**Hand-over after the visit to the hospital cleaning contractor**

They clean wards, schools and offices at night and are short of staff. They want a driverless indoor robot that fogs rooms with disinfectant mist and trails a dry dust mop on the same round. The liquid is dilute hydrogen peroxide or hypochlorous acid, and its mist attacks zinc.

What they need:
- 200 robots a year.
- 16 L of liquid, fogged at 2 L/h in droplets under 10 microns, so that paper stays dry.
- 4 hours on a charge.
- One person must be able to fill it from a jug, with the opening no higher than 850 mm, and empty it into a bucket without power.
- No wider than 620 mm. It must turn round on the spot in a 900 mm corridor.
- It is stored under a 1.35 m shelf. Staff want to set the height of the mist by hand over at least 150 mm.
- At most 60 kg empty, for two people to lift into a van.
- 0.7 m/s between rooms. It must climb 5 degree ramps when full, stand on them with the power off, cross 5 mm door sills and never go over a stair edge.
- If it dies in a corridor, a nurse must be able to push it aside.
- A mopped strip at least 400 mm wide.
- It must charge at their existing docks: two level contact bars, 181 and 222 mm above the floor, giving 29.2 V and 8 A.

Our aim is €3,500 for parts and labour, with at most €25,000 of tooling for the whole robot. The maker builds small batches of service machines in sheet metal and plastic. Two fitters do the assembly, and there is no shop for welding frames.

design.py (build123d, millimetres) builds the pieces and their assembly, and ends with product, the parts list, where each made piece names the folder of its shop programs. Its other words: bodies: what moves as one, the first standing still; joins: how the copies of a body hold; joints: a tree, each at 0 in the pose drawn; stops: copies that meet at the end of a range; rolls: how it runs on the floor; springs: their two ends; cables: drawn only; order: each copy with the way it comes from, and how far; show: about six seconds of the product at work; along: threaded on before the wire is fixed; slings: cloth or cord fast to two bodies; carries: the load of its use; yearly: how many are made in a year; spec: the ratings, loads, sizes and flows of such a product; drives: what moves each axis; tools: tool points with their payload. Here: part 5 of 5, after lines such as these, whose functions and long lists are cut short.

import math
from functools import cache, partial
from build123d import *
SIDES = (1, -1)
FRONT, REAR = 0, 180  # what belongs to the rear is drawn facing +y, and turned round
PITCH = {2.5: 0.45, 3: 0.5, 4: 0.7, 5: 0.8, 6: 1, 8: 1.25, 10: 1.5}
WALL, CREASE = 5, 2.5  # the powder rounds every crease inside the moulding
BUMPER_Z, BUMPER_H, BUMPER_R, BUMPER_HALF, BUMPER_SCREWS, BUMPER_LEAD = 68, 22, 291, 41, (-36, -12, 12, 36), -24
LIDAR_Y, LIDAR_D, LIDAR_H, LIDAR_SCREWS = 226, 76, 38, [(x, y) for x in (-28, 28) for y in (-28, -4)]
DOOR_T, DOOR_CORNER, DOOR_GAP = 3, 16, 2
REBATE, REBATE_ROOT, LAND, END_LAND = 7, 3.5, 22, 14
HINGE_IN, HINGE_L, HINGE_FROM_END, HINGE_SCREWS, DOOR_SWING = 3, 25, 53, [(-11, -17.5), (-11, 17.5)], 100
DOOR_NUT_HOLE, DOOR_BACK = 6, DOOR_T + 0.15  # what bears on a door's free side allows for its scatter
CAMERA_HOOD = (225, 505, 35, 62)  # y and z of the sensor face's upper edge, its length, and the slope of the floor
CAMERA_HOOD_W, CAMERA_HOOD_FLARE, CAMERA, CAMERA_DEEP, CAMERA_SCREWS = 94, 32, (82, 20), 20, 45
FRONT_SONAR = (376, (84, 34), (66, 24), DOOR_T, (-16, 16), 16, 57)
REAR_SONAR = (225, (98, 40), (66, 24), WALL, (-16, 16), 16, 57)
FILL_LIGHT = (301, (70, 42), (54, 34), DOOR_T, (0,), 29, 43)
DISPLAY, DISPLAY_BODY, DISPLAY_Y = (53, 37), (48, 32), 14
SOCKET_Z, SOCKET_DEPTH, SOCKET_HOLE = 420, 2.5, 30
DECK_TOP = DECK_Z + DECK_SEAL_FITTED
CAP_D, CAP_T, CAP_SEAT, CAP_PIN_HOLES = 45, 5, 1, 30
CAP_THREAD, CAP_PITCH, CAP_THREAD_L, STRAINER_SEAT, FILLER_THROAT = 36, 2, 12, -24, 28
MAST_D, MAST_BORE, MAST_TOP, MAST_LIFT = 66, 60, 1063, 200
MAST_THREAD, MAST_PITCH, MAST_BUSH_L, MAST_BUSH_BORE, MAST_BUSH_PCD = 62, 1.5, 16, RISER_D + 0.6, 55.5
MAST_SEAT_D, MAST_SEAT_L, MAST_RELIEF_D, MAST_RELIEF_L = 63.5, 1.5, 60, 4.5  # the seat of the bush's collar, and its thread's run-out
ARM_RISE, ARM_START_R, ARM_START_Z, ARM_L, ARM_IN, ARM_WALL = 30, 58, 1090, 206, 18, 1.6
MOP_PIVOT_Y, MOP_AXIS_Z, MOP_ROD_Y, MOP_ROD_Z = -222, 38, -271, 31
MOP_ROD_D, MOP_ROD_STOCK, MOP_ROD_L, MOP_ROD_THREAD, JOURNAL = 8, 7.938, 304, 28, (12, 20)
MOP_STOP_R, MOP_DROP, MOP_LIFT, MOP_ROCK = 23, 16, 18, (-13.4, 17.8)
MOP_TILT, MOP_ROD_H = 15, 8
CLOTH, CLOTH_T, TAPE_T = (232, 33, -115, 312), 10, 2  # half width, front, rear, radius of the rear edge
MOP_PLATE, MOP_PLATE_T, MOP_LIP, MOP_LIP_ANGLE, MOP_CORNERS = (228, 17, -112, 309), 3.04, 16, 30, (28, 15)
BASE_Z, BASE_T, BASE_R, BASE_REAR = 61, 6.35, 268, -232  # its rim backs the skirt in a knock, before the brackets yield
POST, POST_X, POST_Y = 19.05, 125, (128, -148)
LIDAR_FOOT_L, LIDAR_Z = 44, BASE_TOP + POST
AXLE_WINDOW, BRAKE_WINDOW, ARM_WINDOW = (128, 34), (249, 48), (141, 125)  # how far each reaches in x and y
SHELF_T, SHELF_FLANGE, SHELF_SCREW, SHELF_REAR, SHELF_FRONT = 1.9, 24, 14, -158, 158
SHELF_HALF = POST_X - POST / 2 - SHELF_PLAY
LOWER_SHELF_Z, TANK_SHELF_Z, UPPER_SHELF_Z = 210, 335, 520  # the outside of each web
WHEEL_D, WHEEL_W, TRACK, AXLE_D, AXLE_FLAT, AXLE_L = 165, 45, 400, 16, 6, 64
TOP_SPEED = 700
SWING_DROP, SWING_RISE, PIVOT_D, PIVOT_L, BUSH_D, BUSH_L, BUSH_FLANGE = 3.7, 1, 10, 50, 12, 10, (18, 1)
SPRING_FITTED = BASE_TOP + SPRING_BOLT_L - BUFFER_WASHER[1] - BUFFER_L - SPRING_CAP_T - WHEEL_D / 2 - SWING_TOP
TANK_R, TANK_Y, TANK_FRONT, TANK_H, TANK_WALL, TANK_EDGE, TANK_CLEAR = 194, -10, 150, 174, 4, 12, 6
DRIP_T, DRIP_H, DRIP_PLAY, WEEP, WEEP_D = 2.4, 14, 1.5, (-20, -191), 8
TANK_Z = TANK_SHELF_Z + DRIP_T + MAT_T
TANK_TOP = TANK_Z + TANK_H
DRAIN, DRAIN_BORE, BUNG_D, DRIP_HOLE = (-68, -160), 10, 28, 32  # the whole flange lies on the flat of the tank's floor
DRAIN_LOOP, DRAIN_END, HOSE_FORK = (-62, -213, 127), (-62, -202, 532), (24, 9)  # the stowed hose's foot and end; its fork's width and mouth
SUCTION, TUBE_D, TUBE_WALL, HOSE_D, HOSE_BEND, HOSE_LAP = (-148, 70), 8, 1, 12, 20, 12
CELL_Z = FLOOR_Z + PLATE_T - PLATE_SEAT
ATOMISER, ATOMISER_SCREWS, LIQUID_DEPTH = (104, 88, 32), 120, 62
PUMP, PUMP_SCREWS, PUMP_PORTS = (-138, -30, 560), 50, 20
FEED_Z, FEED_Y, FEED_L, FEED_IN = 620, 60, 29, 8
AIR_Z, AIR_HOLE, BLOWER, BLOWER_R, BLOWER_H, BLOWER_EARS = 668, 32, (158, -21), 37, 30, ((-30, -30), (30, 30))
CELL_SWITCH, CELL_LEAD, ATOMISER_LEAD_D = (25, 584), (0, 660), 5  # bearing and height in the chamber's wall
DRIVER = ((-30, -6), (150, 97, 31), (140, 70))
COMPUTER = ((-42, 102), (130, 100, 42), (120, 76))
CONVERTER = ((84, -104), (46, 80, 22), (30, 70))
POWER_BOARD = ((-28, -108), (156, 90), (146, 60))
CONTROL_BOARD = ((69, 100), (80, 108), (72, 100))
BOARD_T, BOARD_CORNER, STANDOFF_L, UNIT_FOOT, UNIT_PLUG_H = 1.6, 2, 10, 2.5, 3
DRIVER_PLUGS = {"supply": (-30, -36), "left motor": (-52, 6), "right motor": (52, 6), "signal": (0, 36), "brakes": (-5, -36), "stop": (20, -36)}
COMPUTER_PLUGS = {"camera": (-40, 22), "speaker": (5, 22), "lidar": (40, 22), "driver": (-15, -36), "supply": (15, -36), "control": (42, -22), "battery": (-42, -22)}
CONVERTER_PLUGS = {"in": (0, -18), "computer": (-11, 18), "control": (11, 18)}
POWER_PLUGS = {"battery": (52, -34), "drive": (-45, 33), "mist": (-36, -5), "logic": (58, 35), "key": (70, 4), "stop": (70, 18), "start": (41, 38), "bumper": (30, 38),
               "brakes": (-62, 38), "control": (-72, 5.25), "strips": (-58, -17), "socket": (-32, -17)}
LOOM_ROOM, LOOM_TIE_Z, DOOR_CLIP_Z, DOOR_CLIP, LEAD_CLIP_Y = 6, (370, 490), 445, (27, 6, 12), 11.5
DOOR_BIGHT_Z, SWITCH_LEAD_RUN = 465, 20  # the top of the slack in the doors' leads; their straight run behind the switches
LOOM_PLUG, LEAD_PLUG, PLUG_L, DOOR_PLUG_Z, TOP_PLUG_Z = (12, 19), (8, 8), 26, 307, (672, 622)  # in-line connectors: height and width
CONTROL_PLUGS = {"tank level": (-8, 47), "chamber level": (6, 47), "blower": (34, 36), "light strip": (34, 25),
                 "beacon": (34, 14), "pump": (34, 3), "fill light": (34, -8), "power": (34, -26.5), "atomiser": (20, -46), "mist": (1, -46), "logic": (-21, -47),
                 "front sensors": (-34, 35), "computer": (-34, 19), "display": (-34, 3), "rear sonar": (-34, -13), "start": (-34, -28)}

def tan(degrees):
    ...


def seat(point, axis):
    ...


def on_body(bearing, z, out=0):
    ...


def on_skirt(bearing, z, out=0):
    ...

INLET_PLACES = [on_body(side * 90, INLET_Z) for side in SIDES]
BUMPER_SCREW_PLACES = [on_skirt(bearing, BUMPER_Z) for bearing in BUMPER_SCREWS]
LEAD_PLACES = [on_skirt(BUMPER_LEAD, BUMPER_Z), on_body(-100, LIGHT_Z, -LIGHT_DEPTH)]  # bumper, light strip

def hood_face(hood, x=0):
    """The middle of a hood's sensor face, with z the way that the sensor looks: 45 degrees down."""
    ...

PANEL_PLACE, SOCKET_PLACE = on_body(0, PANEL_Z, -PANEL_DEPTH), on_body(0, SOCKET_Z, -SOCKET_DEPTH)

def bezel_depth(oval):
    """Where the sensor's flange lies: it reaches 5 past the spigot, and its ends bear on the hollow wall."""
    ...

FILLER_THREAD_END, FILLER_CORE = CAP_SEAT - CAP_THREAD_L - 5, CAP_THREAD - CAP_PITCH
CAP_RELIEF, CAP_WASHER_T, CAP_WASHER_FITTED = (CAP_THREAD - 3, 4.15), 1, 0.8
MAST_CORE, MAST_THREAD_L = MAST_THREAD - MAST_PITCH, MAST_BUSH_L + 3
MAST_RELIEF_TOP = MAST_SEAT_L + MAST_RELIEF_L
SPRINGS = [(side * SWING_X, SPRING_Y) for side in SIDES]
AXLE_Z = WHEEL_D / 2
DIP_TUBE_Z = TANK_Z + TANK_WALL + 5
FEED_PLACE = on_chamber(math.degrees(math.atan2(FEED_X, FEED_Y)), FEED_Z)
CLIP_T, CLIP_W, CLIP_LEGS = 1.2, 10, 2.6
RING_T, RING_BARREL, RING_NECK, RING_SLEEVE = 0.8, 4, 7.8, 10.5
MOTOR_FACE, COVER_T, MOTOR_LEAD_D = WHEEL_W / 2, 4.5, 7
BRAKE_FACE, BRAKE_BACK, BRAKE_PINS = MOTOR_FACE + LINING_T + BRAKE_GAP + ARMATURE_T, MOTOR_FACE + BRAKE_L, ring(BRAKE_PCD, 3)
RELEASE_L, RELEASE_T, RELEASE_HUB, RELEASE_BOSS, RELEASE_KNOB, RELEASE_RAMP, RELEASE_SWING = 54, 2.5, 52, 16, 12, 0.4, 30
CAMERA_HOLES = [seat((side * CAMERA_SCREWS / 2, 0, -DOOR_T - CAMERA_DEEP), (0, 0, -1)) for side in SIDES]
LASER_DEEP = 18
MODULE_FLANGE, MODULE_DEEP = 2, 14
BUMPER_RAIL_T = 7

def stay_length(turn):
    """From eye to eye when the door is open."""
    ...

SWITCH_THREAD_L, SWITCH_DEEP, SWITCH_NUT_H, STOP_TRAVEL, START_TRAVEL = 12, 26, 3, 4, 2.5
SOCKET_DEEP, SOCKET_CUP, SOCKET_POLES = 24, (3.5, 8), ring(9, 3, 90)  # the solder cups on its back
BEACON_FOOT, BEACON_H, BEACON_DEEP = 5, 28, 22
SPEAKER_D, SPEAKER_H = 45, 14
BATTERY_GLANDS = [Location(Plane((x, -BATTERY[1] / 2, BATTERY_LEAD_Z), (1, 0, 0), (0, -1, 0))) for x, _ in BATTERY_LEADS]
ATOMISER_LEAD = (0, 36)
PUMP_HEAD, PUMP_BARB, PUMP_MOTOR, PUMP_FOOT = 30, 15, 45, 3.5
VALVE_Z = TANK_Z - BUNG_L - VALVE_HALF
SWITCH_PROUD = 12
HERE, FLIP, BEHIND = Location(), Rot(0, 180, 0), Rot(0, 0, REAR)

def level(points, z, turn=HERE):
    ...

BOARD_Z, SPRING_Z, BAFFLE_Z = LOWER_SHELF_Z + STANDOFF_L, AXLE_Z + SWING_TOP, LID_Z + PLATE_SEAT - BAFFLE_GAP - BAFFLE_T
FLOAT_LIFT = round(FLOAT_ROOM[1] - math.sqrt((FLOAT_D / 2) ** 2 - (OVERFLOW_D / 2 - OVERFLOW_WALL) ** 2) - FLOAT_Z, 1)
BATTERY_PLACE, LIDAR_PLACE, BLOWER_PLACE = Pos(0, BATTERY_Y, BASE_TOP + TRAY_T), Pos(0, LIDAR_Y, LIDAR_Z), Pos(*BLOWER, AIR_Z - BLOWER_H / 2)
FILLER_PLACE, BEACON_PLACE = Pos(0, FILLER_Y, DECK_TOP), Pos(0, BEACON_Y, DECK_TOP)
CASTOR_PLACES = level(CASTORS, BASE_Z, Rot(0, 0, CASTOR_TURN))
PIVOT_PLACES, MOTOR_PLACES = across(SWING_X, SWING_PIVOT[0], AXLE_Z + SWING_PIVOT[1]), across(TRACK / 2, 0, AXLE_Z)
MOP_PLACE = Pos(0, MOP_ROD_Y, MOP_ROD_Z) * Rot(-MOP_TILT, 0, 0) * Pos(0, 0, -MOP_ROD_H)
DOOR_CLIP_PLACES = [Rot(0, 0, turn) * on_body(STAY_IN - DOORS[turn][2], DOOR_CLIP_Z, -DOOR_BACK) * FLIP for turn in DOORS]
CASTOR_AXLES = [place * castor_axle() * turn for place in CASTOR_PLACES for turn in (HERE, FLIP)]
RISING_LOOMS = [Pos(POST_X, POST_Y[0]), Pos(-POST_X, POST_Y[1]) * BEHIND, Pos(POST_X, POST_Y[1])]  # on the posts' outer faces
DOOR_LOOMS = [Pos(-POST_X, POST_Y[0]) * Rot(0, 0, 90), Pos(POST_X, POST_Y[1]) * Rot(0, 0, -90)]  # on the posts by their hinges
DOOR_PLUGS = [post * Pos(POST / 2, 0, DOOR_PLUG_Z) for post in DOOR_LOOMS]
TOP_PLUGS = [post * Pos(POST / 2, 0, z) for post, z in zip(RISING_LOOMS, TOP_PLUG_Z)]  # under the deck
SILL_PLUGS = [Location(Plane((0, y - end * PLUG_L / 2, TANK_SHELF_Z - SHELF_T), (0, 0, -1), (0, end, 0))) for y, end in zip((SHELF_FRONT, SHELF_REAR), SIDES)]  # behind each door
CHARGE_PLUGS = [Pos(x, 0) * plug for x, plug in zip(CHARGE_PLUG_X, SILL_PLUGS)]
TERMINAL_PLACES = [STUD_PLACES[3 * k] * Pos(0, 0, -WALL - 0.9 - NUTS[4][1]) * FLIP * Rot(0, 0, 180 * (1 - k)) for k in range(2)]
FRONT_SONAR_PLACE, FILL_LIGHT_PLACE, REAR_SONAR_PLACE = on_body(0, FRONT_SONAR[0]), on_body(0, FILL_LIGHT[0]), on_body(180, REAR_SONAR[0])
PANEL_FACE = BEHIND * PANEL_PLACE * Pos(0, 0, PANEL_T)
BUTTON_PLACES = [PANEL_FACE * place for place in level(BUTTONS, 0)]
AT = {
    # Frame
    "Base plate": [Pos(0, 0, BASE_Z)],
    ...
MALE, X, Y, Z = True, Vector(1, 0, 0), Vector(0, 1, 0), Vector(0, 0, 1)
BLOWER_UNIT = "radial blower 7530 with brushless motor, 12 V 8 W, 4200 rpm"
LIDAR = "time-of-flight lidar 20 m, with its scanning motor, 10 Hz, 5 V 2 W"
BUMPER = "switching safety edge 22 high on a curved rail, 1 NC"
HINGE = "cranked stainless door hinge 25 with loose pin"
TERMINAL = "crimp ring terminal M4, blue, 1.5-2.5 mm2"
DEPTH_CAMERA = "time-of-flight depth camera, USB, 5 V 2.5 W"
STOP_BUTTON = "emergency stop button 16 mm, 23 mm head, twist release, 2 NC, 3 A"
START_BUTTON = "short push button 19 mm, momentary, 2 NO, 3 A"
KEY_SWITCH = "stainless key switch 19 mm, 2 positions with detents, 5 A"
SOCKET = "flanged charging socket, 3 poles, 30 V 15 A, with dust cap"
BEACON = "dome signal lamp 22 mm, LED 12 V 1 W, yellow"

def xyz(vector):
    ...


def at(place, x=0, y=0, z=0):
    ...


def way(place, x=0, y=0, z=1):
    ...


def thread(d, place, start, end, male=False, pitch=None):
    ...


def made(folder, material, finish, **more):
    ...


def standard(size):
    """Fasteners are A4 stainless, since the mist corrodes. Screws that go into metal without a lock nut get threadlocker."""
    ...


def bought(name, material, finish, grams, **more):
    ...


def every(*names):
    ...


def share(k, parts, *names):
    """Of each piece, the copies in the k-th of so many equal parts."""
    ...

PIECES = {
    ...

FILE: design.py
    "Atomiser screw": standard("ISO7380 M3x10"),
    "Baffle": made("baffle", "ABS", "white plastic"),
    "Baffle spacer": bought("round spacer M3 x 20, bore 3.2, outside 6, polyethylene", "HDPE", "white plastic", 0.4),
    "Baffle screw": standard("ISO7380 M3x30"),
    "Air duct": made("air_duct", "PA12", "white plastic"),
    "Blower housing": bought(BLOWER_UNIT, "PBT-GF30", "black plastic", 60),
    "Blower wheel": bought(BLOWER_UNIT, "PBT-GF30", "black plastic", 28),
    "Blower screw": standard("TAPPING 2.9x9.5"),
    "Air filter": bought("air filter disc 51 x 5, open-cell foam, 20 pores an inch", "foam", "black foam", 0.4),
    "Intake seal": bought("self-adhesive foam ring 70 x 50 x 6, closed-cell", "foam", "black foam", 1),
    "Riser": made("riser", "PVC", "white plastic"),
    "Riser sleeve": bought("soft foam tube 75 x 49, 45 long, closed-cell", "foam", "black foam", 7),
    "Seal head": made("seal_head", "PVC", "white plastic"),
    "O-ring": standard("ORING 54x3"),
    "Mast": made("mast", "PVC", "white plastic", threads=[thread(MAST_THREAD, HERE, MAST_SEAT_L, MAST_THREAD_L, pitch=MAST_PITCH)]),
    "Mast bush": made("mast_bush", "PP", "white plastic", threads=[thread(MAST_THREAD, HERE, MAST_RELIEF_TOP, MAST_BUSH_L, MALE, MAST_PITCH)]),
    "Spray hub": made("spray_hub", "PA12", "white plastic"),
    "Spray arm": made("spray_arm", "ABS", "white plastic"),
    "Shell": made("shell", "HDPE", "white plastic"),
    "Shell washer": bought("rubber washer 5.3 x 15 x 2, self-adhesive", "rubber EPDM", "black rubber", 0.4),
    "Shell screw": standard("ISO7380 M5x14"),
    "Lidar base": bought(LIDAR, "PC", "black plastic", 130, threads=[thread(3, place, 0, -7) for place in level(LIDAR_SCREWS, 0, FLIP)]),
    "Lidar head": bought(LIDAR, "PC", "black plastic", 60),
    "Lidar screw": standard("ISO7380 M3x30"),
    "Bumper rail": bought(BUMPER, "aluminium", "black paint", 110, threads=[thread(4, place, 0, BUMPER_RAIL_T - 0.5) for place in BUMPER_SCREW_PLACES]),
    "Bumper rubber": bought(BUMPER, "rubber EPDM", "black rubber", 70),
    "Bumper screw": standard("ISO7380 M4x10"),
    "Strip insulator": made("strip_insulator", "ABS", "black plastic"),
    "Charging strip": made("charging_strip", "brass C260", "brass"),
    "Weld stud": bought("weld stud M4 x 16, ISO 13918 PT, brass", "brass C260", "brass", 1.5, threads=[thread(4, HERE, 2, 16, MALE)]),
    "Stud washer": standard("ISO7089 M4"),
    "Stud nut": standard("ISO4032 M4"),
    "Ring terminal": bought(TERMINAL, "copper, tinned", "tin", 0.7),
    "Terminal sleeve": bought(TERMINAL, "PVC", "blue plastic", 0.1),
    "Terminal nut": standard("ISO4032 M4"),
    "Light strip": bought("silicone LED strip 12 V 6 W, blue, 6 x 2.3, with barbed edges", "silicone", "#2aa7d8 plastic", 18),
    "Air inlet": made("air_inlet", "PA12", "black plastic"),
    "Inlet screw": standard("TAPPING 2.2x9.5"),
    "Speaker": bought("boxed loudspeaker 45, 8 ohm 3 W, waterproof cone, with adhesive rim", "ABS", "black plastic", 22),
    "Rear sonar bezel": made("rear_sonar_bezel", "PA12", "black plastic"),
    "Rear sonar": bought("ultrasonic range sensor 40 kHz, 5 V 20 mA, I2C, long neck", "ABS", "black plastic", 20),
    "Front door": made("front_door", "ABS", "white plastic"),
    "Rear door": made("rear_door", "ABS", "white plastic"),
    "Front door seal": bought("self-adhesive foam tape 8 x 6, 830 long", "foam", "black foam", 4),
    "Rear door seal": bought("self-adhesive foam tape 8 x 6, 760 long", "foam", "black foam", 4),
    "Frame leaf": bought(HINGE, "stainless steel 304", "white paint", 11),
    "Door leaf": bought(HINGE, "stainless steel 304", "white paint", 8),
    "Hinge pin": bought(HINGE, "stainless steel 304", "stainless steel", 0.7),
    "Hinge block": made("hinge_block", "PA12", "black plastic"),
    "Leaf screw": standard("TAPPING 2.9x9.5"),
    "Hinge screw": standard("ISO7380 M3x12"),
    "Hinge washer": standard("ISO7089 M3"),
    "Hinge nut": standard("ISO10511 M3"),
    "Stay anchor": made("stay_anchor", "PA12", "black plastic"),
    "Front door stay": bought(f"polyester cord 2.5 with two M4 eyes, {stay_length(FRONT)} long", "cord", "black fabric", 4),
    "Rear door stay": bought(f"polyester cord 2.5 with two M4 eyes, {stay_length(REAR)} long", "cord", "black fabric", 4),
    "Stay ring": bought("split ring 15, stainless", "stainless spring steel 301", "stainless steel", 0.6),
    "Stay screw": standard("ISO7380 M4x8"),
    "Door nut": bought("blind rivet nut M4, spacer head 4, grip 5, stainless", "stainless steel 304", "stainless steel", 3, threads=[thread(4, HERE, REBATE - DOOR_BACK, -WALL - 6)]),
    "Door screw": standard("ISO7380 M4x12"),
    "Camera": bought(DEPTH_CAMERA, "aluminium", "grey paint", 70, threads=[thread(3, place, 0, -5) for place in CAMERA_HOLES]),
    "Camera window": bought(DEPTH_CAMERA, "glass", "black plastic", 1),
    "Camera holder": made("camera_holder", "PA12", "black plastic"),
    "Camera screw": standard("ISO7380 M3x6"),
    "Drop laser": bought("laser range sensor 5 V 70 mA, I2C", "ABS", "black plastic", 8),
    "Front sonar bezel": made("front_sonar_bezel", "PA12", "black plastic"),
    "Front sonar": bought("ultrasonic range sensor 40 kHz, 5 V 20 mA, I2C", "ABS", "black plastic", 20),
    "Light bezel": made("light_bezel", "PA12", "black plastic"),
    "Fill light": bought("infrared fill light 12 V 2 W", "PC", "black plastic", 22),
    "Module screw": standard("TAPPING 2.2x6.5"),
    "Control panel": made("control_panel", "mild steel S235", "#77797c paint"),
    "Display": bought("panel display 2 inch, 5 V 60 mA, I2C", "ABS", "black plastic", 22),
    "Stop body": bought(STOP_BUTTON, "PA6", "black plastic", 10, threads=[thread(16, HERE, 0, -SWITCH_THREAD_L, MALE, 1)]),
    "Stop head": bought(STOP_BUTTON, "PA6", "red plastic", 6),
    "Stop nut": bought("panel nut M16 x 1", "PA6", "grey plastic", 1.5, threads=[thread(16, HERE, 0, SWITCH_NUT_H, pitch=1)]),
    "Start body": bought(START_BUTTON, "stainless steel 304", "stainless steel", 22, threads=[thread(19, HERE, 0, -SWITCH_THREAD_L, MALE, 1)]),
    "Start button": bought(START_BUTTON, "PC", "#d8d8d8 plastic", 1),
    "Key body": bought(KEY_SWITCH, "stainless steel 304", "stainless steel", 30, threads=[thread(19, HERE, 0, -SWITCH_THREAD_L, MALE, 1)]),
    "Key": bought(KEY_SWITCH, "brass", "nickel", 14),
    "Switch nut": bought("panel nut M19 x 1", "brass", "nickel", 4, threads=[thread(19, HERE, 0, SWITCH_NUT_H, pitch=1)]),
    "Charging socket": bought(SOCKET, "PA6", "black plastic", 30),
    "Socket cap": bought(SOCKET, "rubber EPDM", "black rubber", 7),
    "Socket screw": standard("ISO7380 M2.5x10"),
    "Socket nut": standard("ISO4032 M2.5"),
    "Deck": made("deck", "aluminium 5052-H32", "#262626 paint"),
    "Deck seal": made("deck_seal", "foam", "black foam"),
    "Deck screw": standard("ISO10642 M3x16"),
    "Deck nut": standard("CLINCH M3"),
    "Filler neck": made("filler_neck", "PVC", "#333333 plastic", threads=[thread(CAP_THREAD, HERE, CAP_SEAT, FILLER_THREAD_END, pitch=CAP_PITCH)]),
    "Filler screw": standard("ISO10642 M3x10"),
    "Strainer": bought("filler strainer basket 33 x 40", "PP", "white plastic", 3),
    "Cap washer": made("cap_washer", "rubber EPDM", "black rubber"),
    "Filler cap": made("filler_cap", "PP", "#e81212 plastic", threads=[thread(CAP_THREAD, HERE, -CAP_RELIEF[1], -CAP_THREAD_L, MALE, CAP_PITCH)]),
    "Beacon base": bought(BEACON, "PC", "black plastic", 14, threads=[thread(22, HERE, 0, -12, MALE, 1)]),
    "Beacon dome": bought(BEACON, "PC", "#f0d830 plastic", 8),
    "Beacon nut": bought("panel nut M22 x 1", "PA6", "black plastic", 2, threads=[thread(22, HERE, 0, 4, pitch=1)]),
    "Mop hanger": made("mop_hanger", "aluminium 6061-T6", "black paint"),
    "Hanger screw": standard("ISO7380 M5x16"),
    "Pivot sleeve": bought("round spacer M4 x 4, bore 4.3, outside 8, stainless", "stainless steel 304", "stainless steel", 1.1),
    "Sleeve washer": bought("large washer M4, 4.3 x 12 x 1, ISO 7093, stainless", "stainless steel 304", "stainless steel", 0.8),
    "Sleeve screw": standard("ISO7380 M4x12"),
    "Stop pin": bought("slotted spring pin ISO 8752 4 x 24, heavy duty, stainless", "stainless spring steel 301", "stainless steel", 1.4),
    "Right mop arm": made("right_mop_arm", "structural steel S355", "#454545 paint"),
    "Left mop arm": made("left_mop_arm", "structural steel S355", "#454545 paint"),
    "Cross rod": made("cross_rod", "stainless steel 304", "dark grey steel", threads=[thread(MOP_ROD_D, seat((side * MOP_ROD_L / 2, 0, 0), (side, 0, 0)), 0, -MOP_ROD_THREAD, MALE) for side in SIDES]),
    "Rod nut": standard("ISO4032 M8"),
    "Journal": bought("round coupling nut M8 x 20, outside 12", "stainless steel 304", "stainless steel", 8, threads=[thread(MOP_ROD_D, HERE, 0, JOURNAL[1])]),
    "Mop block": made("mop_block", "acetal (POM)", "#5a5a5a plastic"),
    "Mop link": made("mop_link", "acetal (POM)", "#454545 plastic"),
    "Mop plate": made("mop_plate", "aluminium 5052-H32", "aluminium"),
    "Mop screw": standard("ISO10642 M4x16"),
    "Mop tape": bought("hook-and-loop tape 25 x 300, both halves self-adhesive", "fabric", "black fabric", 5),
    "Mop cloth": made("mop_cloth", "felt", "#1c34e0 fabric"),
}

SIDE_NAMES, CASTOR_NAMES, DOOR_NAMES = ("right", "left"), ("right front castor", "left front castor", "right rear castor", "left rear castor"), ("front door", "rear door")
STATOR = ("Motor axle", "Motor stator", "Motor winding", "Motor sensor board", "Brake magnet", "Brake armature", "Cover bearing inner ring", "Drum bearing inner ring")
ROTOR = ("Motor drum", "Motor magnets", "Motor cover", "Motor seal", "Brake lining", "Brake cap", "Tyre", "Cover bearing outer ring", "Drum bearing outer ring")
DOOR_FITTINGS, DOOR_COPIES = ("Door leaf", "Hinge block", "Leaf screw", "Stay anchor", "Stay ring", "Door clip"), every("Front door", "Rear door")
BODIES = {
    "frame": every("Base plate"),
    **{f"{side} swing arm": share(k, 2, "Swing arm", "Pivot bush", "Axle clamp", "Clamp screw", *STATOR) for k, side in enumerate(SIDE_NAMES)},
    **{f"{side} wheel": share(k, 2, *ROTOR) for k, side in enumerate(SIDE_NAMES)},
    **{f"{side} brake release": share(k, 2, "Release lever") for k, side in enumerate(SIDE_NAMES)},
    **{name: share(k, 4, "Castor hood") for k, name in enumerate(CASTOR_NAMES)},
    **{f"castor wheel {k + 1}": [copy] for k, copy in enumerate(every("Castor wheel"))},
    "front door": every("Front door", "Front door seal", "Camera", "Camera window", "Camera holder", "Camera screw", "Drop laser", "Front sonar bezel", "Front sonar",
                        "Light bezel", "Fill light") + every("Module screw")[:4] + share(0, 2, *DOOR_FITTINGS),
    "rear door": every("Rear door", "Rear door seal", "Control panel", "Display", "Stop body", "Stop nut", "Start body", "Key body", "Switch nut", "Charging socket",
                       "Socket cap", "Socket screw", "Socket nut") + share(1, 2, *DOOR_FITTINGS),
    **{f"door screw {k + 1}": [copy] for k, copy in enumerate(every("Door screw"))},
    "stop button": every("Stop head"), "start button": every("Start button"), "key": every("Key"),
    "mast": every("Mast", "Mast bush", "Spray hub", "Spray arm"), "filler cap": every("Filler cap"), "drain valve": every("Valve handle"),
    "lidar": every("Lidar head"), "blower": every("Blower wheel"), "float": every("Float ball"),
    "mop arms": every("Right mop arm", "Left mop arm", "Cross rod", "Rod nut", "Journal"),
    "mop": every("Mop plate", "Mop block", "Mop link", "Mop screw", "Mop tape", "Mop cloth"),
}


def joined(how, pieces, to):
    """Each copy to its own partner, or equal shares of the copies to each partner."""
    pieces, to = (every(names) if isinstance(names, str) else names for names in (pieces, to))
    return [[copy, to[k * len(to) // len(pieces)], how] for k, copy in enumerate(pieces)]


JOINS = [
    *joined("press", "Bracket nut", "Shell bracket"), *joined("glue", "Shell washer", "Shell bracket"),
    *joined("press", every("Unit nut", "Standoff", "Clip nut"), "Lower shelf"), *joined("press", every("Shelf nut", "Pump nut"), "Upper shelf"),
    *joined("press", "Funnel standoff", "Tank shelf"), *joined("press", "Buffer", "Spring bolt"),
    *joined("press", "Flange nut", every("Lower shelf", "Tank shelf", "Upper shelf")), *joined("press", "Rail pin", every("Right rail", "Left rail")),
    *joined("press", "Post pin", "Post"), *joined("press", "Clevis pin", "Clevis"), *joined("press", "Float pin", "Overflow pipe"),
    *joined("press", "Deck nut", "Deck"), *joined("press", "Pivot bush", "Swing arm"), *joined("press", "Stop pin", "Mop hanger"),
    *joined("press", "Stop pad", "Spring bolt"), *joined("glue", "Strap foam", "Battery strap"), *joined("glue", "Tank mat", "Drip tray"),
    *joined("tie", "Loom tie", ["Post-1", "Post-1", "Post-4", "Post-4", "Post-2", "Post-2"]),
    *joined("glue", "Loom plug", ["Post-3", "Post-2"]), *joined("glue", "Lead plug", ["Post-1", "Post-4", "Tank shelf-1", "Tank shelf-1"]), *joined("glue", "Charge plug", "Tank shelf"),
    *joined("weld", "Drain bung", "Tank"), *joined("glue", "Drip tray", "Tank shelf"), *joined("glue", "Tank pad", "Upper shelf"),
    *joined("press", every("Fill grommet", "Overflow grommet", "Suction grommet"), "Tank"),
    *joined("press", every("Chamber switch grommet", "Lead grommet"), "Chamber wall"),
    *joined("press", every("Level switch", "Dip tube", "Fill pipe", "Level probe", "Overflow pipe"), every("Chamber switch grommet", "Suction grommet", "Fill grommet", "Overflow grommet")),
    *joined("press", "Drain hose", "Valve body"), *joined("press", every("Suction hose", "Feed hose"), "Pump"),
    *joined("press", every("Suction hose", "Feed hose"), every("Dip tube", "Feed spigot")), *joined("glue", "Cap washer", "Filler neck"),
    *joined("tie", "Hose tie", every("Feed hose", "Suction hose", "Suction hose", "Feed hose", "Drain hose")),
    *joined("glue", every("Chamber wall", "Overflow pipe"), "Chamber floor"), *joined("glue", every("Feed spigot", "Air duct"), "Chamber wall"),
    *joined("press", "Air filter", "Air duct"), *joined("glue", "Intake seal", "Air duct"), *joined("press", "Riser sleeve", "Riser"),
    *joined("glue", every("Chamber lid", "Seal head"), "Riser"), *joined("glue", "Fill pipe", "Filler neck"),
    *joined("rests", "Strainer", "Filler neck"), *joined("glue", every("Mast", "Spray arm"), "Spray hub"), *joined("glue", "Speaker", ["Air inlet-2"]),
    *joined("weld", "Weld stud", "Charging strip"), *joined("press", "Light strip", "Shell"),
    *joined("crimp", "Door nut", "Shell"),  # each is upset behind the wall
    *[join for name in ("Hinge block", "Stay anchor", "Door clip") for join in joined("glue", name, DOOR_COPIES)], *joined("linked", "Stay ring", "Stay anchor"),
    *joined("glue", every("Front door seal", "Camera holder", "Drop laser"), "Front door"),
    *joined("glue", "Rear door seal", "Rear door"), *joined("snap", "Display", "Control panel"),
    *joined("glue", "Mop tape", "Mop plate"),
    *joined("glue", "Mop tape", "Mop cloth"),
]


def joint(name, kind, on, point, axis, span=None, **more):
    return {"name": name, "type": kind, "on": on, "moves": name, "at": xyz(point), "axis": xyz(axis), **({"range": list(span)} if span else {}), **more}


SCREW_OUT, CAP_OUT = 4700, 2200  # degrees
MOP_REACH = math.hypot(MOP_PIVOT_Y - MOP_ROD_Y, MOP_AXIS_Z - MOP_ROD_Z)
MOP_DOWN = round(math.degrees(math.asin((MOP_AXIS_Z - MOP_ROD_H - MOP_PLATE_T - TAPE_T - CLOTH_T) / MOP_REACH) - math.asin((MOP_AXIS_Z - MOP_ROD_Z) / MOP_REACH)), 1)
JOINTS = [
    # The swing arms go below 0 only where the floor falls away under a wheel
    *[joint(f"{side} swing arm", "hinge", "frame", at(place), -X, (-SWING_DROP, SWING_RISE)) for side, place in zip(SIDE_NAMES, PIVOT_PLACES)],
    *[joint(f"{side} wheel", "hinge", f"{side} swing arm", at(place), -X) for side, place in zip(SIDE_NAMES, MOTOR_PLACES)],
    *[joint(f"{side} brake release", "hinge", f"{side} swing arm", at(place, z=BRAKE_BACK), way(place), (0, RELEASE_SWING), holds_by=share(k, 2, "Release lever", "Brake magnet"))
      for k, (side, place) in enumerate(zip(SIDE_NAMES, MOTOR_PLACES))],
    *[joint(name, "hinge", "frame", at(place), Z) for name, place in zip(CASTOR_NAMES, CASTOR_PLACES)],
    *[joint(f"castor wheel {k + 1}", "hinge", CASTOR_NAMES[k // 2], at(place), -X) for k, place in enumerate(CASTOR_AXLES)],
    *[joint(name, "hinge", "frame", at(place), way(place), (0, DOOR_SWING), holds_by="hand", after={f"door screw {2 * k + n}": SCREW_OUT for n in (1, 2)})
      for k, (name, place) in enumerate(zip(DOOR_NAMES, AT["Hinge pin"][::2]))],
    *[joint(f"door screw {k + 1}", "screw", "frame", at(place), way(place), (0, SCREW_OUT), pitch=PITCH[4], comes_out=True) for k, place in enumerate(AT["Door screw"])],
    joint("stop button", "slide", "rear door", at(BUTTON_PLACES[0]), -way(BUTTON_PLACES[0]), (0, STOP_TRAVEL)),
    joint("start button", "slide", "rear door", at(BUTTON_PLACES[1]), -way(BUTTON_PLACES[1]), (0, START_TRAVEL)),
    joint("key", "hinge", "rear door", at(BUTTON_PLACES[2]), -way(BUTTON_PLACES[2]), (0, 90), holds_by=["Key-1", "Key body-1"]),
    joint("mast", "turn-slide", "frame", DECK_TOP * Z, Z, range={"slide": [0, MAST_LIFT], "turn": [-180, 180]}, holds_by=["O-ring-1", "Mast-1"]),
    joint("filler cap", "screw", "frame", at(FILLER_PLACE), Z, (0, CAP_OUT), pitch=CAP_PITCH, comes_out=True),
    joint("drain valve", "hinge", "frame", Vector(*DRAIN, VALVE_Z), -Y, (0, 90), holds_by=["Valve handle-1", "Valve body-1"]),
    joint("float", "slide", "frame", at(AT["Float ball"][0]), Z, (0, FLOAT_LIFT), holds_by="load"),
    joint("lidar", "hinge", "frame", at(LIDAR_PLACE), Z),
    joint("blower", "hinge", "frame", at(BLOWER_PLACE), Z),
    joint("mop arms", "hinge", "frame", Vector(0, MOP_PIVOT_Y, MOP_AXIS_Z), -X, (-MOP_DROP, MOP_LIFT), holds_by="load"),
    joint("mop", "hinge", "mop arms", Vector(0, MOP_ROD_Y, MOP_ROD_Z), X, MOP_ROCK, holds_by="posed", after={"mop arms": MOP_LIFT}),
]
STOPS = [
    *[{"joint": f"{side} swing arm", "at": end, "between": share(k, 2, "Swing arm", stop)}
      for k, side in enumerate(SIDE_NAMES) for end, stop in ((-SWING_DROP, "Stop pad"), (SWING_RISE, "Spring cap"))],
    {"joint": "mast.slide", "at": 0, "between": ["Mast-1", "Deck-1"]},
    {"joint": "mast.slide", "at": MAST_LIFT, "between": ["Mast bush-1", "Seal head-1"]},
    *[{"joint": "float", "at": end, "between": ["Float ball-1", stop]} for end, stop in ((0, "Float pin-1"), (FLOAT_LIFT, "Overflow pipe-1"))],
    *[{"joint": "mop arms", "at": end, "between": ["Right mop arm-1", "Stop pin-1"]} for end in (-MOP_DROP, MOP_LIFT)],
    *[{"joint": "mop", "at": end, "between": [stop, "Right mop arm-1"]} for end, stop in zip(MOP_ROCK, ("Mop block-1", "Mop plate-1"))],
]


def cable(d, *corners, finish="black rubber"):
    """A cable round its corners, with bends of 3.3 diameters. A body's name holds for the corners after it."""
    body, points = "frame", []
    for corner in corners:
        if isinstance(corner, str):
            body = corner
        else:
            points.append((body, Vector(corner)))
    ways = [(b - a).normalized() for (_, a), (_, b) in zip(points, points[1:])]
    through = [[points[0][0], xyz(points[0][1]), xyz(ways[0])]]
    for (body, corner), before, after in zip(points[1:], ways, ways[1:]):
        reach = 3.3 * d * tan(before.get_angle(after) / 2)
        through += [[body, xyz(corner - before * reach), xyz(before)], [body, xyz(corner + after * reach), xyz(after)]]
    return {"d": d, "finish": finish, "through": through + [[points[-1][0], xyz(points[-1][1]), xyz(ways[-1])]]}


def drop(unit, plugs, name, z, aside=0):
    """The last two corners of a cable that comes at height z and goes down into a plug."""
    (x, y), size, _ = unit
    top = BOARD_Z + BOARD_T if len(size) == 2 else LOWER_SHELF_Z + SHELF_T + size[2] + UNIT_PLUG_H
    return [(x + plugs[name][0] + aside, y + plugs[name][1], height) for height in (z, top)]


power, control = partial(drop, POWER_BOARD, POWER_PLUGS), partial(drop, CONTROL_BOARD, CONTROL_PLUGS)
driver, computer, converter = partial(drop, DRIVER, DRIVER_PLUGS), partial(drop, COMPUTER, COMPUTER_PLUGS), partial(drop, CONVERTER, CONVERTER_PLUGS)


def link(d, z, source, plug, target, socket):
    return cable(d, *source(plug, z)[::-1], *target(socket, z))


def leaving(place, start, end, x=0):
    return [at(place, x, 0, start), at(place, x, 0, end)]


def oval_back(place, oval, run, x=0):
    back = -bezel_depth(oval) - MODULE_DEEP
    return leaving(place, back, back - run, x)


def downward(corners, z):
    """The corners, and one more plumb under the last."""
    return [*corners, (*tuple(corners[-1])[:2], z)]


def on_post(post, across, *heights):
    """Corners under the ties on a post's face."""
    return [at(post, POST / 2 + LOOM_ROOM / 2, across, z) for z in heights]


def plugged(plug, across, end, run=12, high=LOOM_ROOM / 2):
    """The first two corners of a cable that leaves an in-line connector by its free end (1) or its fixed end (-1)."""
    return [at(plug, high, across, end * (PLUG_L / 2 + out)) for out in (0, run)]


def past_hinges(k, across):
    """Through a door's clip, and past the hinges."""
    clip = DOOR_CLIP_PLACES[k] * Pos(0, across, 1.5 + DOOR_CLIP[1] / 2)
    return [at(clip, 24, 0, 2), at(clip, 9), at(clip, -9), "frame"]

def from_door(k, across):
    """In a bight that is still slack when the stay stops the door, and down to the connector on the post."""
    return [*past_hinges(k, across), at(DOOR_LOOMS[k], POST / 2 + LOOM_ROOM, across, DOOR_BIGHT_Z + across), *plugged(DOOR_PLUGS[k], 0.7 * across, 1, 8)[::-1]]


def below(plug, across, z, high=LOOM_ROOM / 2):
    """From a connector on a post down to height z."""
    return downward(plugged(plug, across, -1, high=high)[:1], z)


def pair(d, way_of):
    """A red and a black core side by side."""
    return [cable(d, *way_of(side * (d / 2 + 0.5)), finish=finish) for side, finish in zip(SIDES, ("red rubber", "black rubber"))]


LANE_Y = SHELF_FRONT + 14  # between the battery and the lidar's bay
POWER_GLAND, DATA_GLAND = (BATTERY_PLACE * place for place in BATTERY_GLANDS)
FRONT_POST, REAR_POST, PROBE_POST = RISING_LOOMS
LEAD_X = SHELF_HALF + CLIP_T + MOTOR_LEAD_D / 2

# Supply rails:
#   25.6 V battery, 60 A protection -> two 6 mm2 cores -> 40 A main fuse on the power board, whose ground is tied to the frame at one screw. Its gauge
#     reports current, charge and temperature to the computer.
#   29.2 V, 8 A charge, from the strips or the socket -> 1.5 mm2 cores and a 15 A connector each -> blocking diodes -> 10 A fuse -> battery. Strips and
#     power pins are dead without a charger, and both charge with the key off. The control board reads the strips' voltage, and so knows the dock.
#   25.6 V logic, 3.3 A, through a 5 A fuse and the key switch -> converter, and the stop circuit.
#   Stop circuit: stop button -> latch relay, which holds itself once a pulse from the start button has pulled it in; a held or stuck button does nothing
#     more. It drops with the stop button, with the key off, or when the charger's plug ties the socket's third pole (8 V, 0.1 mA, clamped) to minus.
#     The stop button's second contact opens the driver's stop input.
#   25.6 V safe, 0.8 A, through the latch relay and the run relay -> coils of the drive and mist relays, the driver's precharge and enable input, and both
#     brakes, 0.33 A each, on the driver's brake outputs. Without it the driver is isolated and the brakes hold 121 N, twice what a 5 degree ramp asks of
#     the full robot. The run relay drops when the bumper opens, or when the control board's heartbeat ends: at a stair edge, with the computer silent,
#     or with its own controller hung. The control board brings it back unattended; it can bridge a pressed bumper for 2.5 s, to back off, while the
#     bumper holds the driver's forward limit input open.
#   25.6 V drive, through the 40 A drive relay and a 30 A fuse -> two 4 mm2 cores -> motor driver -> both hub motors, 7.5 A rated and 15 A peak each
#     (1.5 mm2 phases, with the brake, Hall and encoder cores in the same lead). One output of the control board closes this relay after the precharge
#     and enables the driver; it reads the rail to find a welded contact. A diode across the relay returns braking current. The driver ramps at 0.5 m/s2.
#   25.6 V mist, through a 10 A fuse and the mist relay -> control board -> atomiser 5 A, on its MOSFET.
#   12 V, 5 A from the converter -> computer 2.1 A with its USB loads, and control board -> light strip 0.5 A, fill light 0.17 A, beacon 0.1 A, and
#     through the mist relay's second pole pump 0.7 A and blower 0.7 A, each on its MOSFET.
#   5 V from the computer's USB -> lidar 0.4 A, camera 0.5 A; its amplifier -> speaker; its serial ports -> motor driver, control board, battery.
#   5 V, 0.4 A on the control board -> drop lasers, sonars and display on I2C; level switches, start button, bumper and safe rail on inputs.
# Every lead of doors, shell and deck parts at an in-line connector. The plugs at the boards and units are not drawn
CABLES = [
    *pair(5, lambda x: [*downward(leaving(POWER_GLAND, 10, 62, -x), 254), *power("battery", 254, -x)]),
    cable(3, *downward(leaving(DATA_GLAND, 10, 58), 314), *computer("battery", 314)),
    *pair(4.5, lambda x: [*power("drive", 266, x)[::-1], *driver("supply", 266, x)]),
    *[cable(MOTOR_LEAD_D, f"{name} swing arm", at(place, z=-AXLE_L + 20), (side * 104, 0, AXLE_Z), "frame", (side * 104, 0, 150), (side * LEAD_X, 0, 188), (side * LEAD_X, 0, 272),
            *driver(f"{name} motor", 272)) for name, side, place in zip(SIDE_NAMES, SIDES, MOTOR_PLACES)],
    cable(5, *power("mist", 260)[::-1], (56, -84, 260), *control("mist", 260)), link(4, 252, power, "logic", converter, "in"),
    link(4.5, 308, power, "control", control, "power"), link(3.5, 272, power, "brakes", driver, "brakes"),
    link(4, 280, converter, "computer", computer, "supply"), link(3, 266, converter, "control", control, "logic"),
    link(3, 270, computer, "control", control, "computer"), link(3, 270, computer, "driver", driver, "signal"),
    cable(4.5, (0, LIDAR_Y - LIDAR_D / 2, LIDAR_Z + 8), (0, LANE_Y, LIDAR_Z + 8), (0, LANE_Y, 276), *computer("lidar", 276)),
    # Skirt
    *[cable(3.5, *corners, finish=finish) for place, side, finish in zip(TERMINAL_PLACES, SIDES, ("red rubber", "black rubber")) for corners in (
        [at(place, RING_NECK + 4, 0, RING_BARREL / 2), *downward([at(place, 36, 0, z) for z in (RING_BARREL / 2, 36)], 255), *downward(plugged(CHARGE_PLUGS[0], 3.5 * side, 1, 32), 300)[::-1]],
        [*plugged(CHARGE_PLUGS[0], 3.5 * side, -1), *power("strips", 322 - 4 * side, 2.5 * side)])],
    cable(3, at(LEAD_PLACES[0]), at(on_skirt(BUMPER_LEAD, BUMPER_Z + 1, -9)), at(on_skirt(BUMPER_LEAD, BUMPER_Z + 8, -24)), (-72, LANE_Y + 8, 76), (-72, LANE_Y + 8, 243),
          *downward(plugged(SILL_PLUGS[0], 0, 1, 22), 300)[::-1]),
    cable(3, *plugged(SILL_PLUGS[0], 0, -1), *power("bumper", 324)),
    cable(3, *downward(oval_back(REAR_SONAR_PLACE, REAR_SONAR, 14), 250), *downward(plugged(SILL_PLUGS[1], 0, 1, 22), 290)[::-1]),
    cable(3, *plugged(SILL_PLUGS[1], 0, -1), *control("rear sonar", 320)),
    # Tank, chamber and deck
    cable(3, *leaving(AT["Level probe"][0], SWITCH_PROUD, 40), *on_post(PROBE_POST, 0, TANK_TOP + 40, 304), (POST_X + 12, -100, 304), (POST_X - 25, -90, 304), *control("tank level", 322)),
    cable(3, *leaving(BEACON_PLACE, -BEACON_DEEP, -50), (POST_X + 12, 152, 700), *plugged(TOP_PLUGS[0], 0, 1, 15)[::-1]),
    *[cable(d, *start, *on_post(FRONT_POST, across, high, z), (POST_X + 12, 90, z), (POST_X - 25, 90, z), *control(name, z)) for d, start, across, high, z, name in (
        (ATOMISER_LEAD_D, [(*ATOMISER_LEAD, CELL_Z + ATOMISER[2] + 8), (*ATOMISER_LEAD, CELL_LEAD[1]), (0, 150, CELL_LEAD[1]), (POST_X + 13, 152, 650)], 5, 610, 278, "atomiser"),
        (3, [], 0, TOP_PLUG_Z[0] - PLUG_L / 2, 284, "beacon"),
        (3, [*leaving(AT["Level switch"][0], SWITCH_PROUD, SWITCH_PROUD + 12), (100, 104, 584), (POST_X + 12, 104, 580)], -7.5, 555, 296, "chamber level"),
        (3, [(BLOWER[0], BLOWER[1] + BLOWER_R, AIR_Z), (BLOWER[0], 70, AIR_Z)], -4, 620, 290, "blower"))],
    cable(3, *leaving(LEAD_PLACES[1], 0, -24), *plugged(TOP_PLUGS[1], 1.7, 1, 36)[::-1]),
    cable(3, *leaving(AT["Speaker"][0], -SPEAKER_H, -SPEAKER_H - 20), *plugged(TOP_PLUGS[1], -1.7, 1, 16)[::-1]),
    *[cable(3, *start, *on_post(REAR_POST, across, high, z), (-POST_X - 12, -110, z), *board(name, z)) for start, across, high, z, board, name in (
        ([(PUMP[0], PUMP[1] - PUMP_MOTOR, PUMP[2])], -5.5, PUMP[2], 303, control, "pump"),
        ([], -1.7, TOP_PLUG_Z[1] - PLUG_L / 2, 299, computer, "speaker"), ([], 1.7, TOP_PLUG_Z[1] - PLUG_L / 2, 295, control, "light strip"))],
    # Front door
    *[cable(3, "front door", *leaving(place, -LASER_DEEP, -LASER_DEEP - 13), (side * 58, 172, 418), *oval_back(FRONT_SONAR_PLACE, FRONT_SONAR, 28, -side * 14)[::-1])
      for side, place in zip(SIDES, AT["Drop laser"])],
    *[cable(d, *corners) for d, start, across, z, board, name in (
        (3, [*oval_back(FRONT_SONAR_PLACE, FRONT_SONAR, 14), (-40, 190, 425)], 0, 283, control, "front sensors"),
        (3, [*oval_back(FILL_LIGHT_PLACE, FILL_LIGHT, 14), (-52, 205, 335), (-52, 196, 420)], -6, 283, control, "fill light"),
        (4, [*leaving(hood_face(CAMERA_HOOD), -DOOR_T - CAMERA_DEEP, -46), (-70, 180, 522), (-72, 180, 470)], 6, 279, computer, "camera"))
      for corners in (["front door", *start, *from_door(0, across)], [*below(DOOR_PLUGS[0], 0.7 * across, z, 6 + 0.6 * across), (-90, 146 + across, z), *board(name, z)])],
    # Rear door: stop, start, key, display
    *[cable(d, "rear door", *start, (*lane, DOOR_CLIP_Z + across - 30), *from_door(1, across)) for d, start, lane, across in (
        (3, [*leaving(BUTTON_PLACES[0], -SWITCH_DEEP, -SWITCH_DEEP - SWITCH_LEAD_RUN), (-28, -211, 345), (-24, -214, 448)], (34, -214), 7.5),
        (3, [*leaving(BUTTON_PLACES[1], -SWITCH_DEEP, -SWITCH_DEEP - SWITCH_LEAD_RUN), (34, -210, 335)], (38, -214), 4),
        (3, [*leaving(BUTTON_PLACES[2], -SWITCH_DEEP, -SWITCH_DEEP - SWITCH_LEAD_RUN), (44, -210, 335)], (42, -214), 0.5),
        (3, [at(PANEL_FACE, x, DISPLAY_Y, -15) for x in (DISPLAY_BODY[0] / 2, 46)], (46, -214), -3))],
    *[cable(d, *below(DOOR_PLUGS[1], across, z, high), (100 - 2 * high, SHELF_REAR - high, z), *board(name, z)) for d, across, high, z, board, name in (
        (3, -6, 3, 284, power, "stop"), (3, -2, 3, 280, driver, "stop"), (3, 2, 3, 276, power, "start"), (3, 6, 3, 272, power, "key"),
        (3, -6, 8, 284, control, "start"), (3, -1, 8, 278, control, "display"))],
    # The socket's lead leaves its solder cups straight back, and turns in the tank's niche
    cable(5, "rear door", *leaving(BEHIND * SOCKET_PLACE, -SOCKET_DEEP, -SOCKET_DEEP - SOCKET_CUP[1] - 21), (42, -192, SOCKET_Z), (60, -209, SOCKET_Z + 16), *past_hinges(1, -8)[1:],
          at(DOOR_LOOMS[1], 32, -12, DOOR_CLIP_Z - 30), at(DOOR_LOOMS[1], 36, -6, DOOR_PLUG_Z + 65),
          *downward(plugged(CHARGE_PLUGS[1], 0, 1, 48, 4), TANK_SHELF_Z + DRIP_H + 10)[::-1]),
    cable(5, *plugged(CHARGE_PLUGS[1], 0, -1, 20, 4), *power("socket", 312)),
]


def put(copies, side=Z, travel=40, **more):
    return {"put": every(copies) if isinstance(copies, str) else copies, "from": xyz(side), "travel": travel, **more}


def first(copies):
    return {"put": every(copies) if isinstance(copies, str) else copies}


def each(name, sign=1, travel=25, which=slice(None)):
    """Copies one by one, each from along its own z."""
    return [put([copy], way(place) * sign, travel) for copy, place in list(zip(every(name), AT[name]))[which]]


def group(name, steps, side=Z, travel=300):
    return [{"group": name, "steps": steps}, put(["@" + name], side, travel)]


def pinned(name, side, travel):
    """Each copy gets its dowels first, and goes on with them."""
    count = len(AT[name])
    return [step for k in range(count) for step in group(f"{name.lower()} {k + 1}", [first(share(k, count, name)), put(share(k, count, f"{name} pin"), -side)], side, travel)]


def railed(k):
    """A rail gets its pins on the bench, and slides under the shell's ledge from inside."""
    name = f"{SIDE_NAMES[k]} rail"
    return [{"group": name, "steps": [first(name.capitalize()), put(share(k, 2, "Rail pin"))]}, {"put": ["@" + name], "path": [[-SIDES[k] * 70, 0, 0], [0, 0, 60]]}]


def drive_unit(k):
    """Arm and motor go in nose down, and are tipped into place about the front edge of their window."""
    half, arm = slice(2 * k, 2 * k + 2), f"{SIDE_NAMES[k]} drive"
    built, fitted = group(arm, [first(share(k, 2, *STATOR, *ROTOR, "Release lever")), put(share(k, 2, "Swing arm")), *each("Pivot bush", which=half),
                                put(share(k, 2, "Axle clamp"), -Z), put(share(k, 2, "Clamp screw"), -Z)], (Z - Y).normalized(), 120)
    return [built, fitted | {"turn": {"at": [0, ARM_WINDOW[1], BASE_Z], "axis": xyz(-X), "angle": 45}}]


def hung(k, steps):
    """A door gets all its fittings and its hinge leaves on the bench. It is set into its rebate, and the two pins are dropped in from outside."""
    one, two, four = (slice(n * k, n * k + n) for n in (1, 2, 4))
    inside = [*each("Stay anchor", -1, which=one), *each("Door clip", which=one), *each("Hinge block", -1, which=two),
              *[put([copy], -way(place), 25) for copy, place in zip(every("Door leaf")[two], AT["Hinge block"][two])], *each("Leaf screw", which=four)]
    return [*group(DOOR_NAMES[k], steps + inside, Y * (1 - 2 * k), 150), *each("Hinge pin", travel=28, which=two)]


OUT = [way(on_body(0, 0)), way(on_body(180, 0))]  # square to the front and the rear of the body
LOOK = way(hood_face(CAMERA_HOOD))
ORDER = [
    first("Base plate"), *[put(share(k, 4, "Castor stem", "Castor hood", "Castor wheel"), -Z) for k in range(4)], put("Castor nut"),
    *[step for k in range(4) for step in group(f"bracket {k + 1}", [first(share(k, 4, "Shell bracket")), *each("Bracket nut", which=slice(k, k + 1)),
                                                                *each("Shell washer", which=slice(k, k + 1))], travel=40)],
    put("Bracket screw"), put("Mop hanger", -Z), put("Hanger screw"), put("Stop pad"),
    *drive_unit(0), *drive_unit(1), *pinned("Clevis", -Z, 40), put("Clevis screw", -Z), *each("Pivot screw", travel=70), *each("Pivot washer"), *each("Pivot nut"),
    put("Spring", travel=80), put("Spring cap", travel=90),
    *[step for k in range(2) for step in group(f"spring bolt {k + 1}", [first(share(k, 2, "Spring bolt")), *[put(share(k, 2, name), -Z, 150) for name in ("Buffer washer", "Buffer")]], travel=140)],
    put("Spring lock nut", -Z),
    *pinned("Post", Z, 40), put("Post screw", -Z), put("Lidar foot"), put("Foot screw", -Z), put(every("Lidar base", "Lidar head")), put("Lidar screw", -Z),
    *group("battery", [first("Battery tray"), put("Battery", travel=60), *[step for k in range(2) for step in group(
        f"strap {k + 1}", [first(share(k, 2, "Battery strap")), put(share(k, 2, "Strap foam"), -Z, 140)], travel=150)]], -Y, 420), put("Strap screw"),
    *group("lower shelf", [first("Lower shelf"), put("Unit nut", -Z), put("Standoff", -Z), *each("Clip nut"), *each("Flange nut", which=slice(0, 4))], travel=560),
    *each("Shelf screw", which=slice(0, 4)),
    *each("Lead clip"), *each("Clip washer"), *each("Clip screw"),
    put(every("Motor driver", "Computer", "Converter", "Power board", "Control board"), travel=560), put(every("Unit screw", "Board screw"), travel=60),
    *group("tank shelf", [first("Tank shelf"), *each("Flange nut", which=slice(4, 8)), put("Funnel standoff"), put("Drain funnel", -Z), put("Funnel screw", -Z)], travel=560),
    *each("Shelf screw", which=slice(4, 8)),
    *group("tank", [first("Tank"), put("Drain bung", -Z), put(every("Fill grommet", "Overflow grommet", "Suction grommet")), put(every("Level probe", "Dip tube"), travel=210),
                    *group("tray", [first("Drip tray"), put("Tank mat")], -Z, 40), put(every("Valve body", "Valve handle"), -Z, 15)], travel=480),
    *group("upper shelf", [first("Upper shelf"), put(every("Shelf nut", "Tank pad"), -Z), *each("Flange nut", which=slice(8, 12)), *each("Pump nut")], travel=240),
    *each("Shelf screw", which=slice(8, 12)),
    *group("chamber", [first("Chamber floor"), *group("overflow", [first("Overflow pipe"), put("Float ball", -Z), put("Float pin", Y)], -Z, 100),
                       put("Atomiser"), put("Atomiser screw"), put("Chamber wall", travel=100), *each("Feed spigot"),
                       *each("Chamber switch grommet"), *each("Lead grommet"), *each("Level switch", travel=40), put("Air duct", X),
                       {"put": every("Blower housing", "Blower wheel"), "path": [[4.5, 0, 0], [0, 0, 60]]}, put("Blower screw"), *each("Air filter"), *each("Intake seal")], travel=260),
    *[step for k in range(4) for step in group(f"tie {k + 1}", [first(share(k, 4, "Tie rod")), put(share(k, 4, "Floor nut"), -Z), put(share(k, 8, "Tie washer"), -Z)], travel=220)],
    put("Pump", -X), *each("Pump screw"), put("Lid gasket"),
    *group("lid", [first("Chamber lid"), put("Baffle spacer", -Z), put("Baffle", -Z), put("Baffle screw", -Z), put("Riser"),
                   put("Riser sleeve", travel=280), put("Mast bush", travel=230), put("Seal head")], travel=80),
    put(share(1, 2, "Tie washer")), put("Lid nut"), first(every("Suction hose", "Feed hose", "Drain hose")) | {"in_place": "threaded"},
    first(every("Hose tie", "Loom tie")) | {"in_place": "tied"},
    *[put([copy], way(place, 1, 0, 0), 20) for name in ("Loom plug", "Lead plug", "Charge plug") for copy, place in zip(every(name), AT[name])],
    first(every("Front door stay", "Rear door stay")) | {"in_place": "threaded"}, *each("Stay screw"),
    *group("shell", [first("Shell"), *railed(0), *railed(1), put("Rail screw"), *each("Door nut"), put(every("Bumper rail", "Bumper rubber"), Y),
                     *each("Bumper screw"), put("Strip insulator", OUT[0]),
                     *[step for k in range(2) for step in group(f"strip {k + 1}", [first(share(k, 2, "Charging strip")), put(share(k, 2, "Weld stud"), -OUT[0])], OUT[0], 30)],
                     *each("Stud washer", travel=90), *each("Stud nut", travel=90),
                     *[put(share(k, 2, "Ring terminal", "Terminal sleeve"), way(place), 90) for k, place in enumerate(TERMINAL_PLACES)], *each("Terminal nut", travel=90),
                     *each("Frame leaf"), *each("Hinge screw"), *each("Hinge washer"), *each("Hinge nut"),
                     first("Light strip") | {"in_place": "wound"}, *each("Air inlet"), *each("Inlet screw"), *each("Speaker", -1),
                     put("Rear sonar bezel", OUT[1]), put("Rear sonar", -OUT[1]), *each("Module screw", which=slice(4, 6))], travel=1020),
    *each("Shell screw", travel=60), put("Deck seal"),
    *group("deck", [first("Deck"), put("Deck nut", -Z), put(every("Beacon base", "Beacon dome")), put("Beacon nut", -Z)], travel=320), put("Deck screw"),
    *group("filler", [first("Filler neck"), put("Fill pipe", -Z)], travel=270), put("Filler screw"), put("Strainer", travel=80), put("Cap washer"), put("Filler cap"),
    put("O-ring", travel=50), *group("mast", [first("Spray hub"), *each("Spray arm"), put("Mast", -Z)], travel=310),
    *hung(0, [first("Front door"), put("Front door seal", -Y), put("Camera holder", -LOOK), put(every("Camera", "Camera window"), LOOK), put("Camera screw", -LOOK),
              put("Drop laser", -LOOK), put(every("Front sonar bezel", "Light bezel"), OUT[0]), put(every("Front sonar", "Fill light"), -OUT[0]), *each("Module screw", which=slice(0, 4))]),
    *hung(1, [first("Rear door"), put("Rear door seal", Y), put("Control panel", OUT[1]), put("Display", OUT[1]), put(every("Stop body", "Stop head"), OUT[1]),
              put(every("Start body", "Start button"), OUT[1]), put(every("Key body", "Key"), OUT[1]), put(every("Stop nut", "Switch nut"), -OUT[1]),
              put(every("Charging socket", "Socket cap"), OUT[1]), put("Socket screw", OUT[1]), put("Socket nut", -OUT[1])]),
    first("Stay ring") | {"in_place": "opened"}, *each("Door screw"),
    *group("mop", [first("Cross rod"), put("Mop link", X, 180), *each("Rod nut", -1, 30), put("Right mop arm", X), put("Left mop arm", -X), *each("Journal"),
                   *[put([copy], X * side) for copy, side in zip(every("Mop block"), SIDES)], *[put(name, -way(MOP_PLACE)) for name in ("Mop plate", "Mop screw", "Mop tape", "Mop cloth")]], -Y, 120),
    *each("Pivot sleeve"), *each("Sleeve washer"), *each("Sleeve screw"), *each("Stop pin", travel=30),
]

product = {
    "name": "Mobile mist disinfection robot",
    "yearly": 200,
    "pieces": PIECES,
    "bodies": BODIES,
    "joins": JOINS,
    "joints": JOINTS,
    "stops": STOPS,
    "slings": [[f"{name.capitalize()} stay-1", "frame", name] for name in DOOR_NAMES],
    "springs": [{"copy": copy, "from": [f"{side} swing arm", [x, y, SPRING_Z]], "to": ["frame", [x, y, SPRING_Z + SPRING_FITTED]]}
                for copy, side, (x, y) in zip(every("Spring"), SIDE_NAMES, SPRINGS)],
    "drives": [*[{"joint": f"{side} wheel", "by": share(k, 2, "Motor stator", "Motor magnets"), "rated": 4.7, "peak": 12, "speed": round(math.degrees(TOP_SPEED / AXLE_Z)), "brake": True}
                 for k, side in enumerate(SIDE_NAMES)],
               {"joint": "lidar", "by": ["Lidar base-1", "Lidar head-1"], "rated": 0.004, "peak": 0.01, "speed": 3600},
               {"joint": "blower", "by": ["Blower housing-1", "Blower wheel-1"], "rated": 0.01, "peak": 0.02, "speed": 25200}],
    "tools": [{"on": "Tank-1", "at": [0, TANK_Y, TANK_Z + TANK_H / 2], "payload_kg": 16}],
    "rolls": {"along": [0, 1, 0], "wheels": [*[[f"{side} wheel", f"Tyre-{k + 1}"] for k, side in enumerate(SIDE_NAMES)],
                                             *[[f"castor wheel {k + 1}", copy] for k, copy in enumerate(every("Castor wheel"))]]},
    "cables": CABLES,
    "order": ORDER,
    "show": [{"move": {"mast.slide": MAST_LIFT, "mop arms": -MOP_DOWN, "mop": MOP_TILT - MOP_DOWN, **dict.fromkeys(CASTOR_NAMES, 180), "lidar": 720}, "seconds": 1.5},
             {"light": True, "move": {"roll": 900, "lidar": 3600, "blower": 3600}, "seconds": 3.5, "steady": True},
             {"move": {"mast.slide": 0, "lidar": 4680}, "seconds": 1.2}],
    "carries": [{"on": ["Tank-1"], "newtons": 160}],
    "spec": {"grams": 50000,
             "volts": 25.6, "watts": 241, "run_hours": 4,
             "flows": [{"of": "air", "in": xyz(at(INLET_PLACES[0], 0, 0, -WALL)), "out": [0, 0, AIR_Z - 40], "bore": 2},
                       {"of": "air", "in": [0, 0, AIR_Z - 40], "out": xyz(at(AT["Spray arm"][0], z=ARM_L - 3)), "bore": 6},
                       {"of": "water", "in": [*SUCTION, DIP_TUBE_Z + 3], "out": xyz(at(FEED_PLACE, z=3 - FEED_IN)), "bore": 4},
                       {"of": "water", "in": [*DRAIN, TANK_Z + 1], "out": xyz(Vector(DRAIN_END) - 3 * Z), "open": {"drain valve": 90}, "shut": {"drain valve": 0}, "bore": 5}]},
}
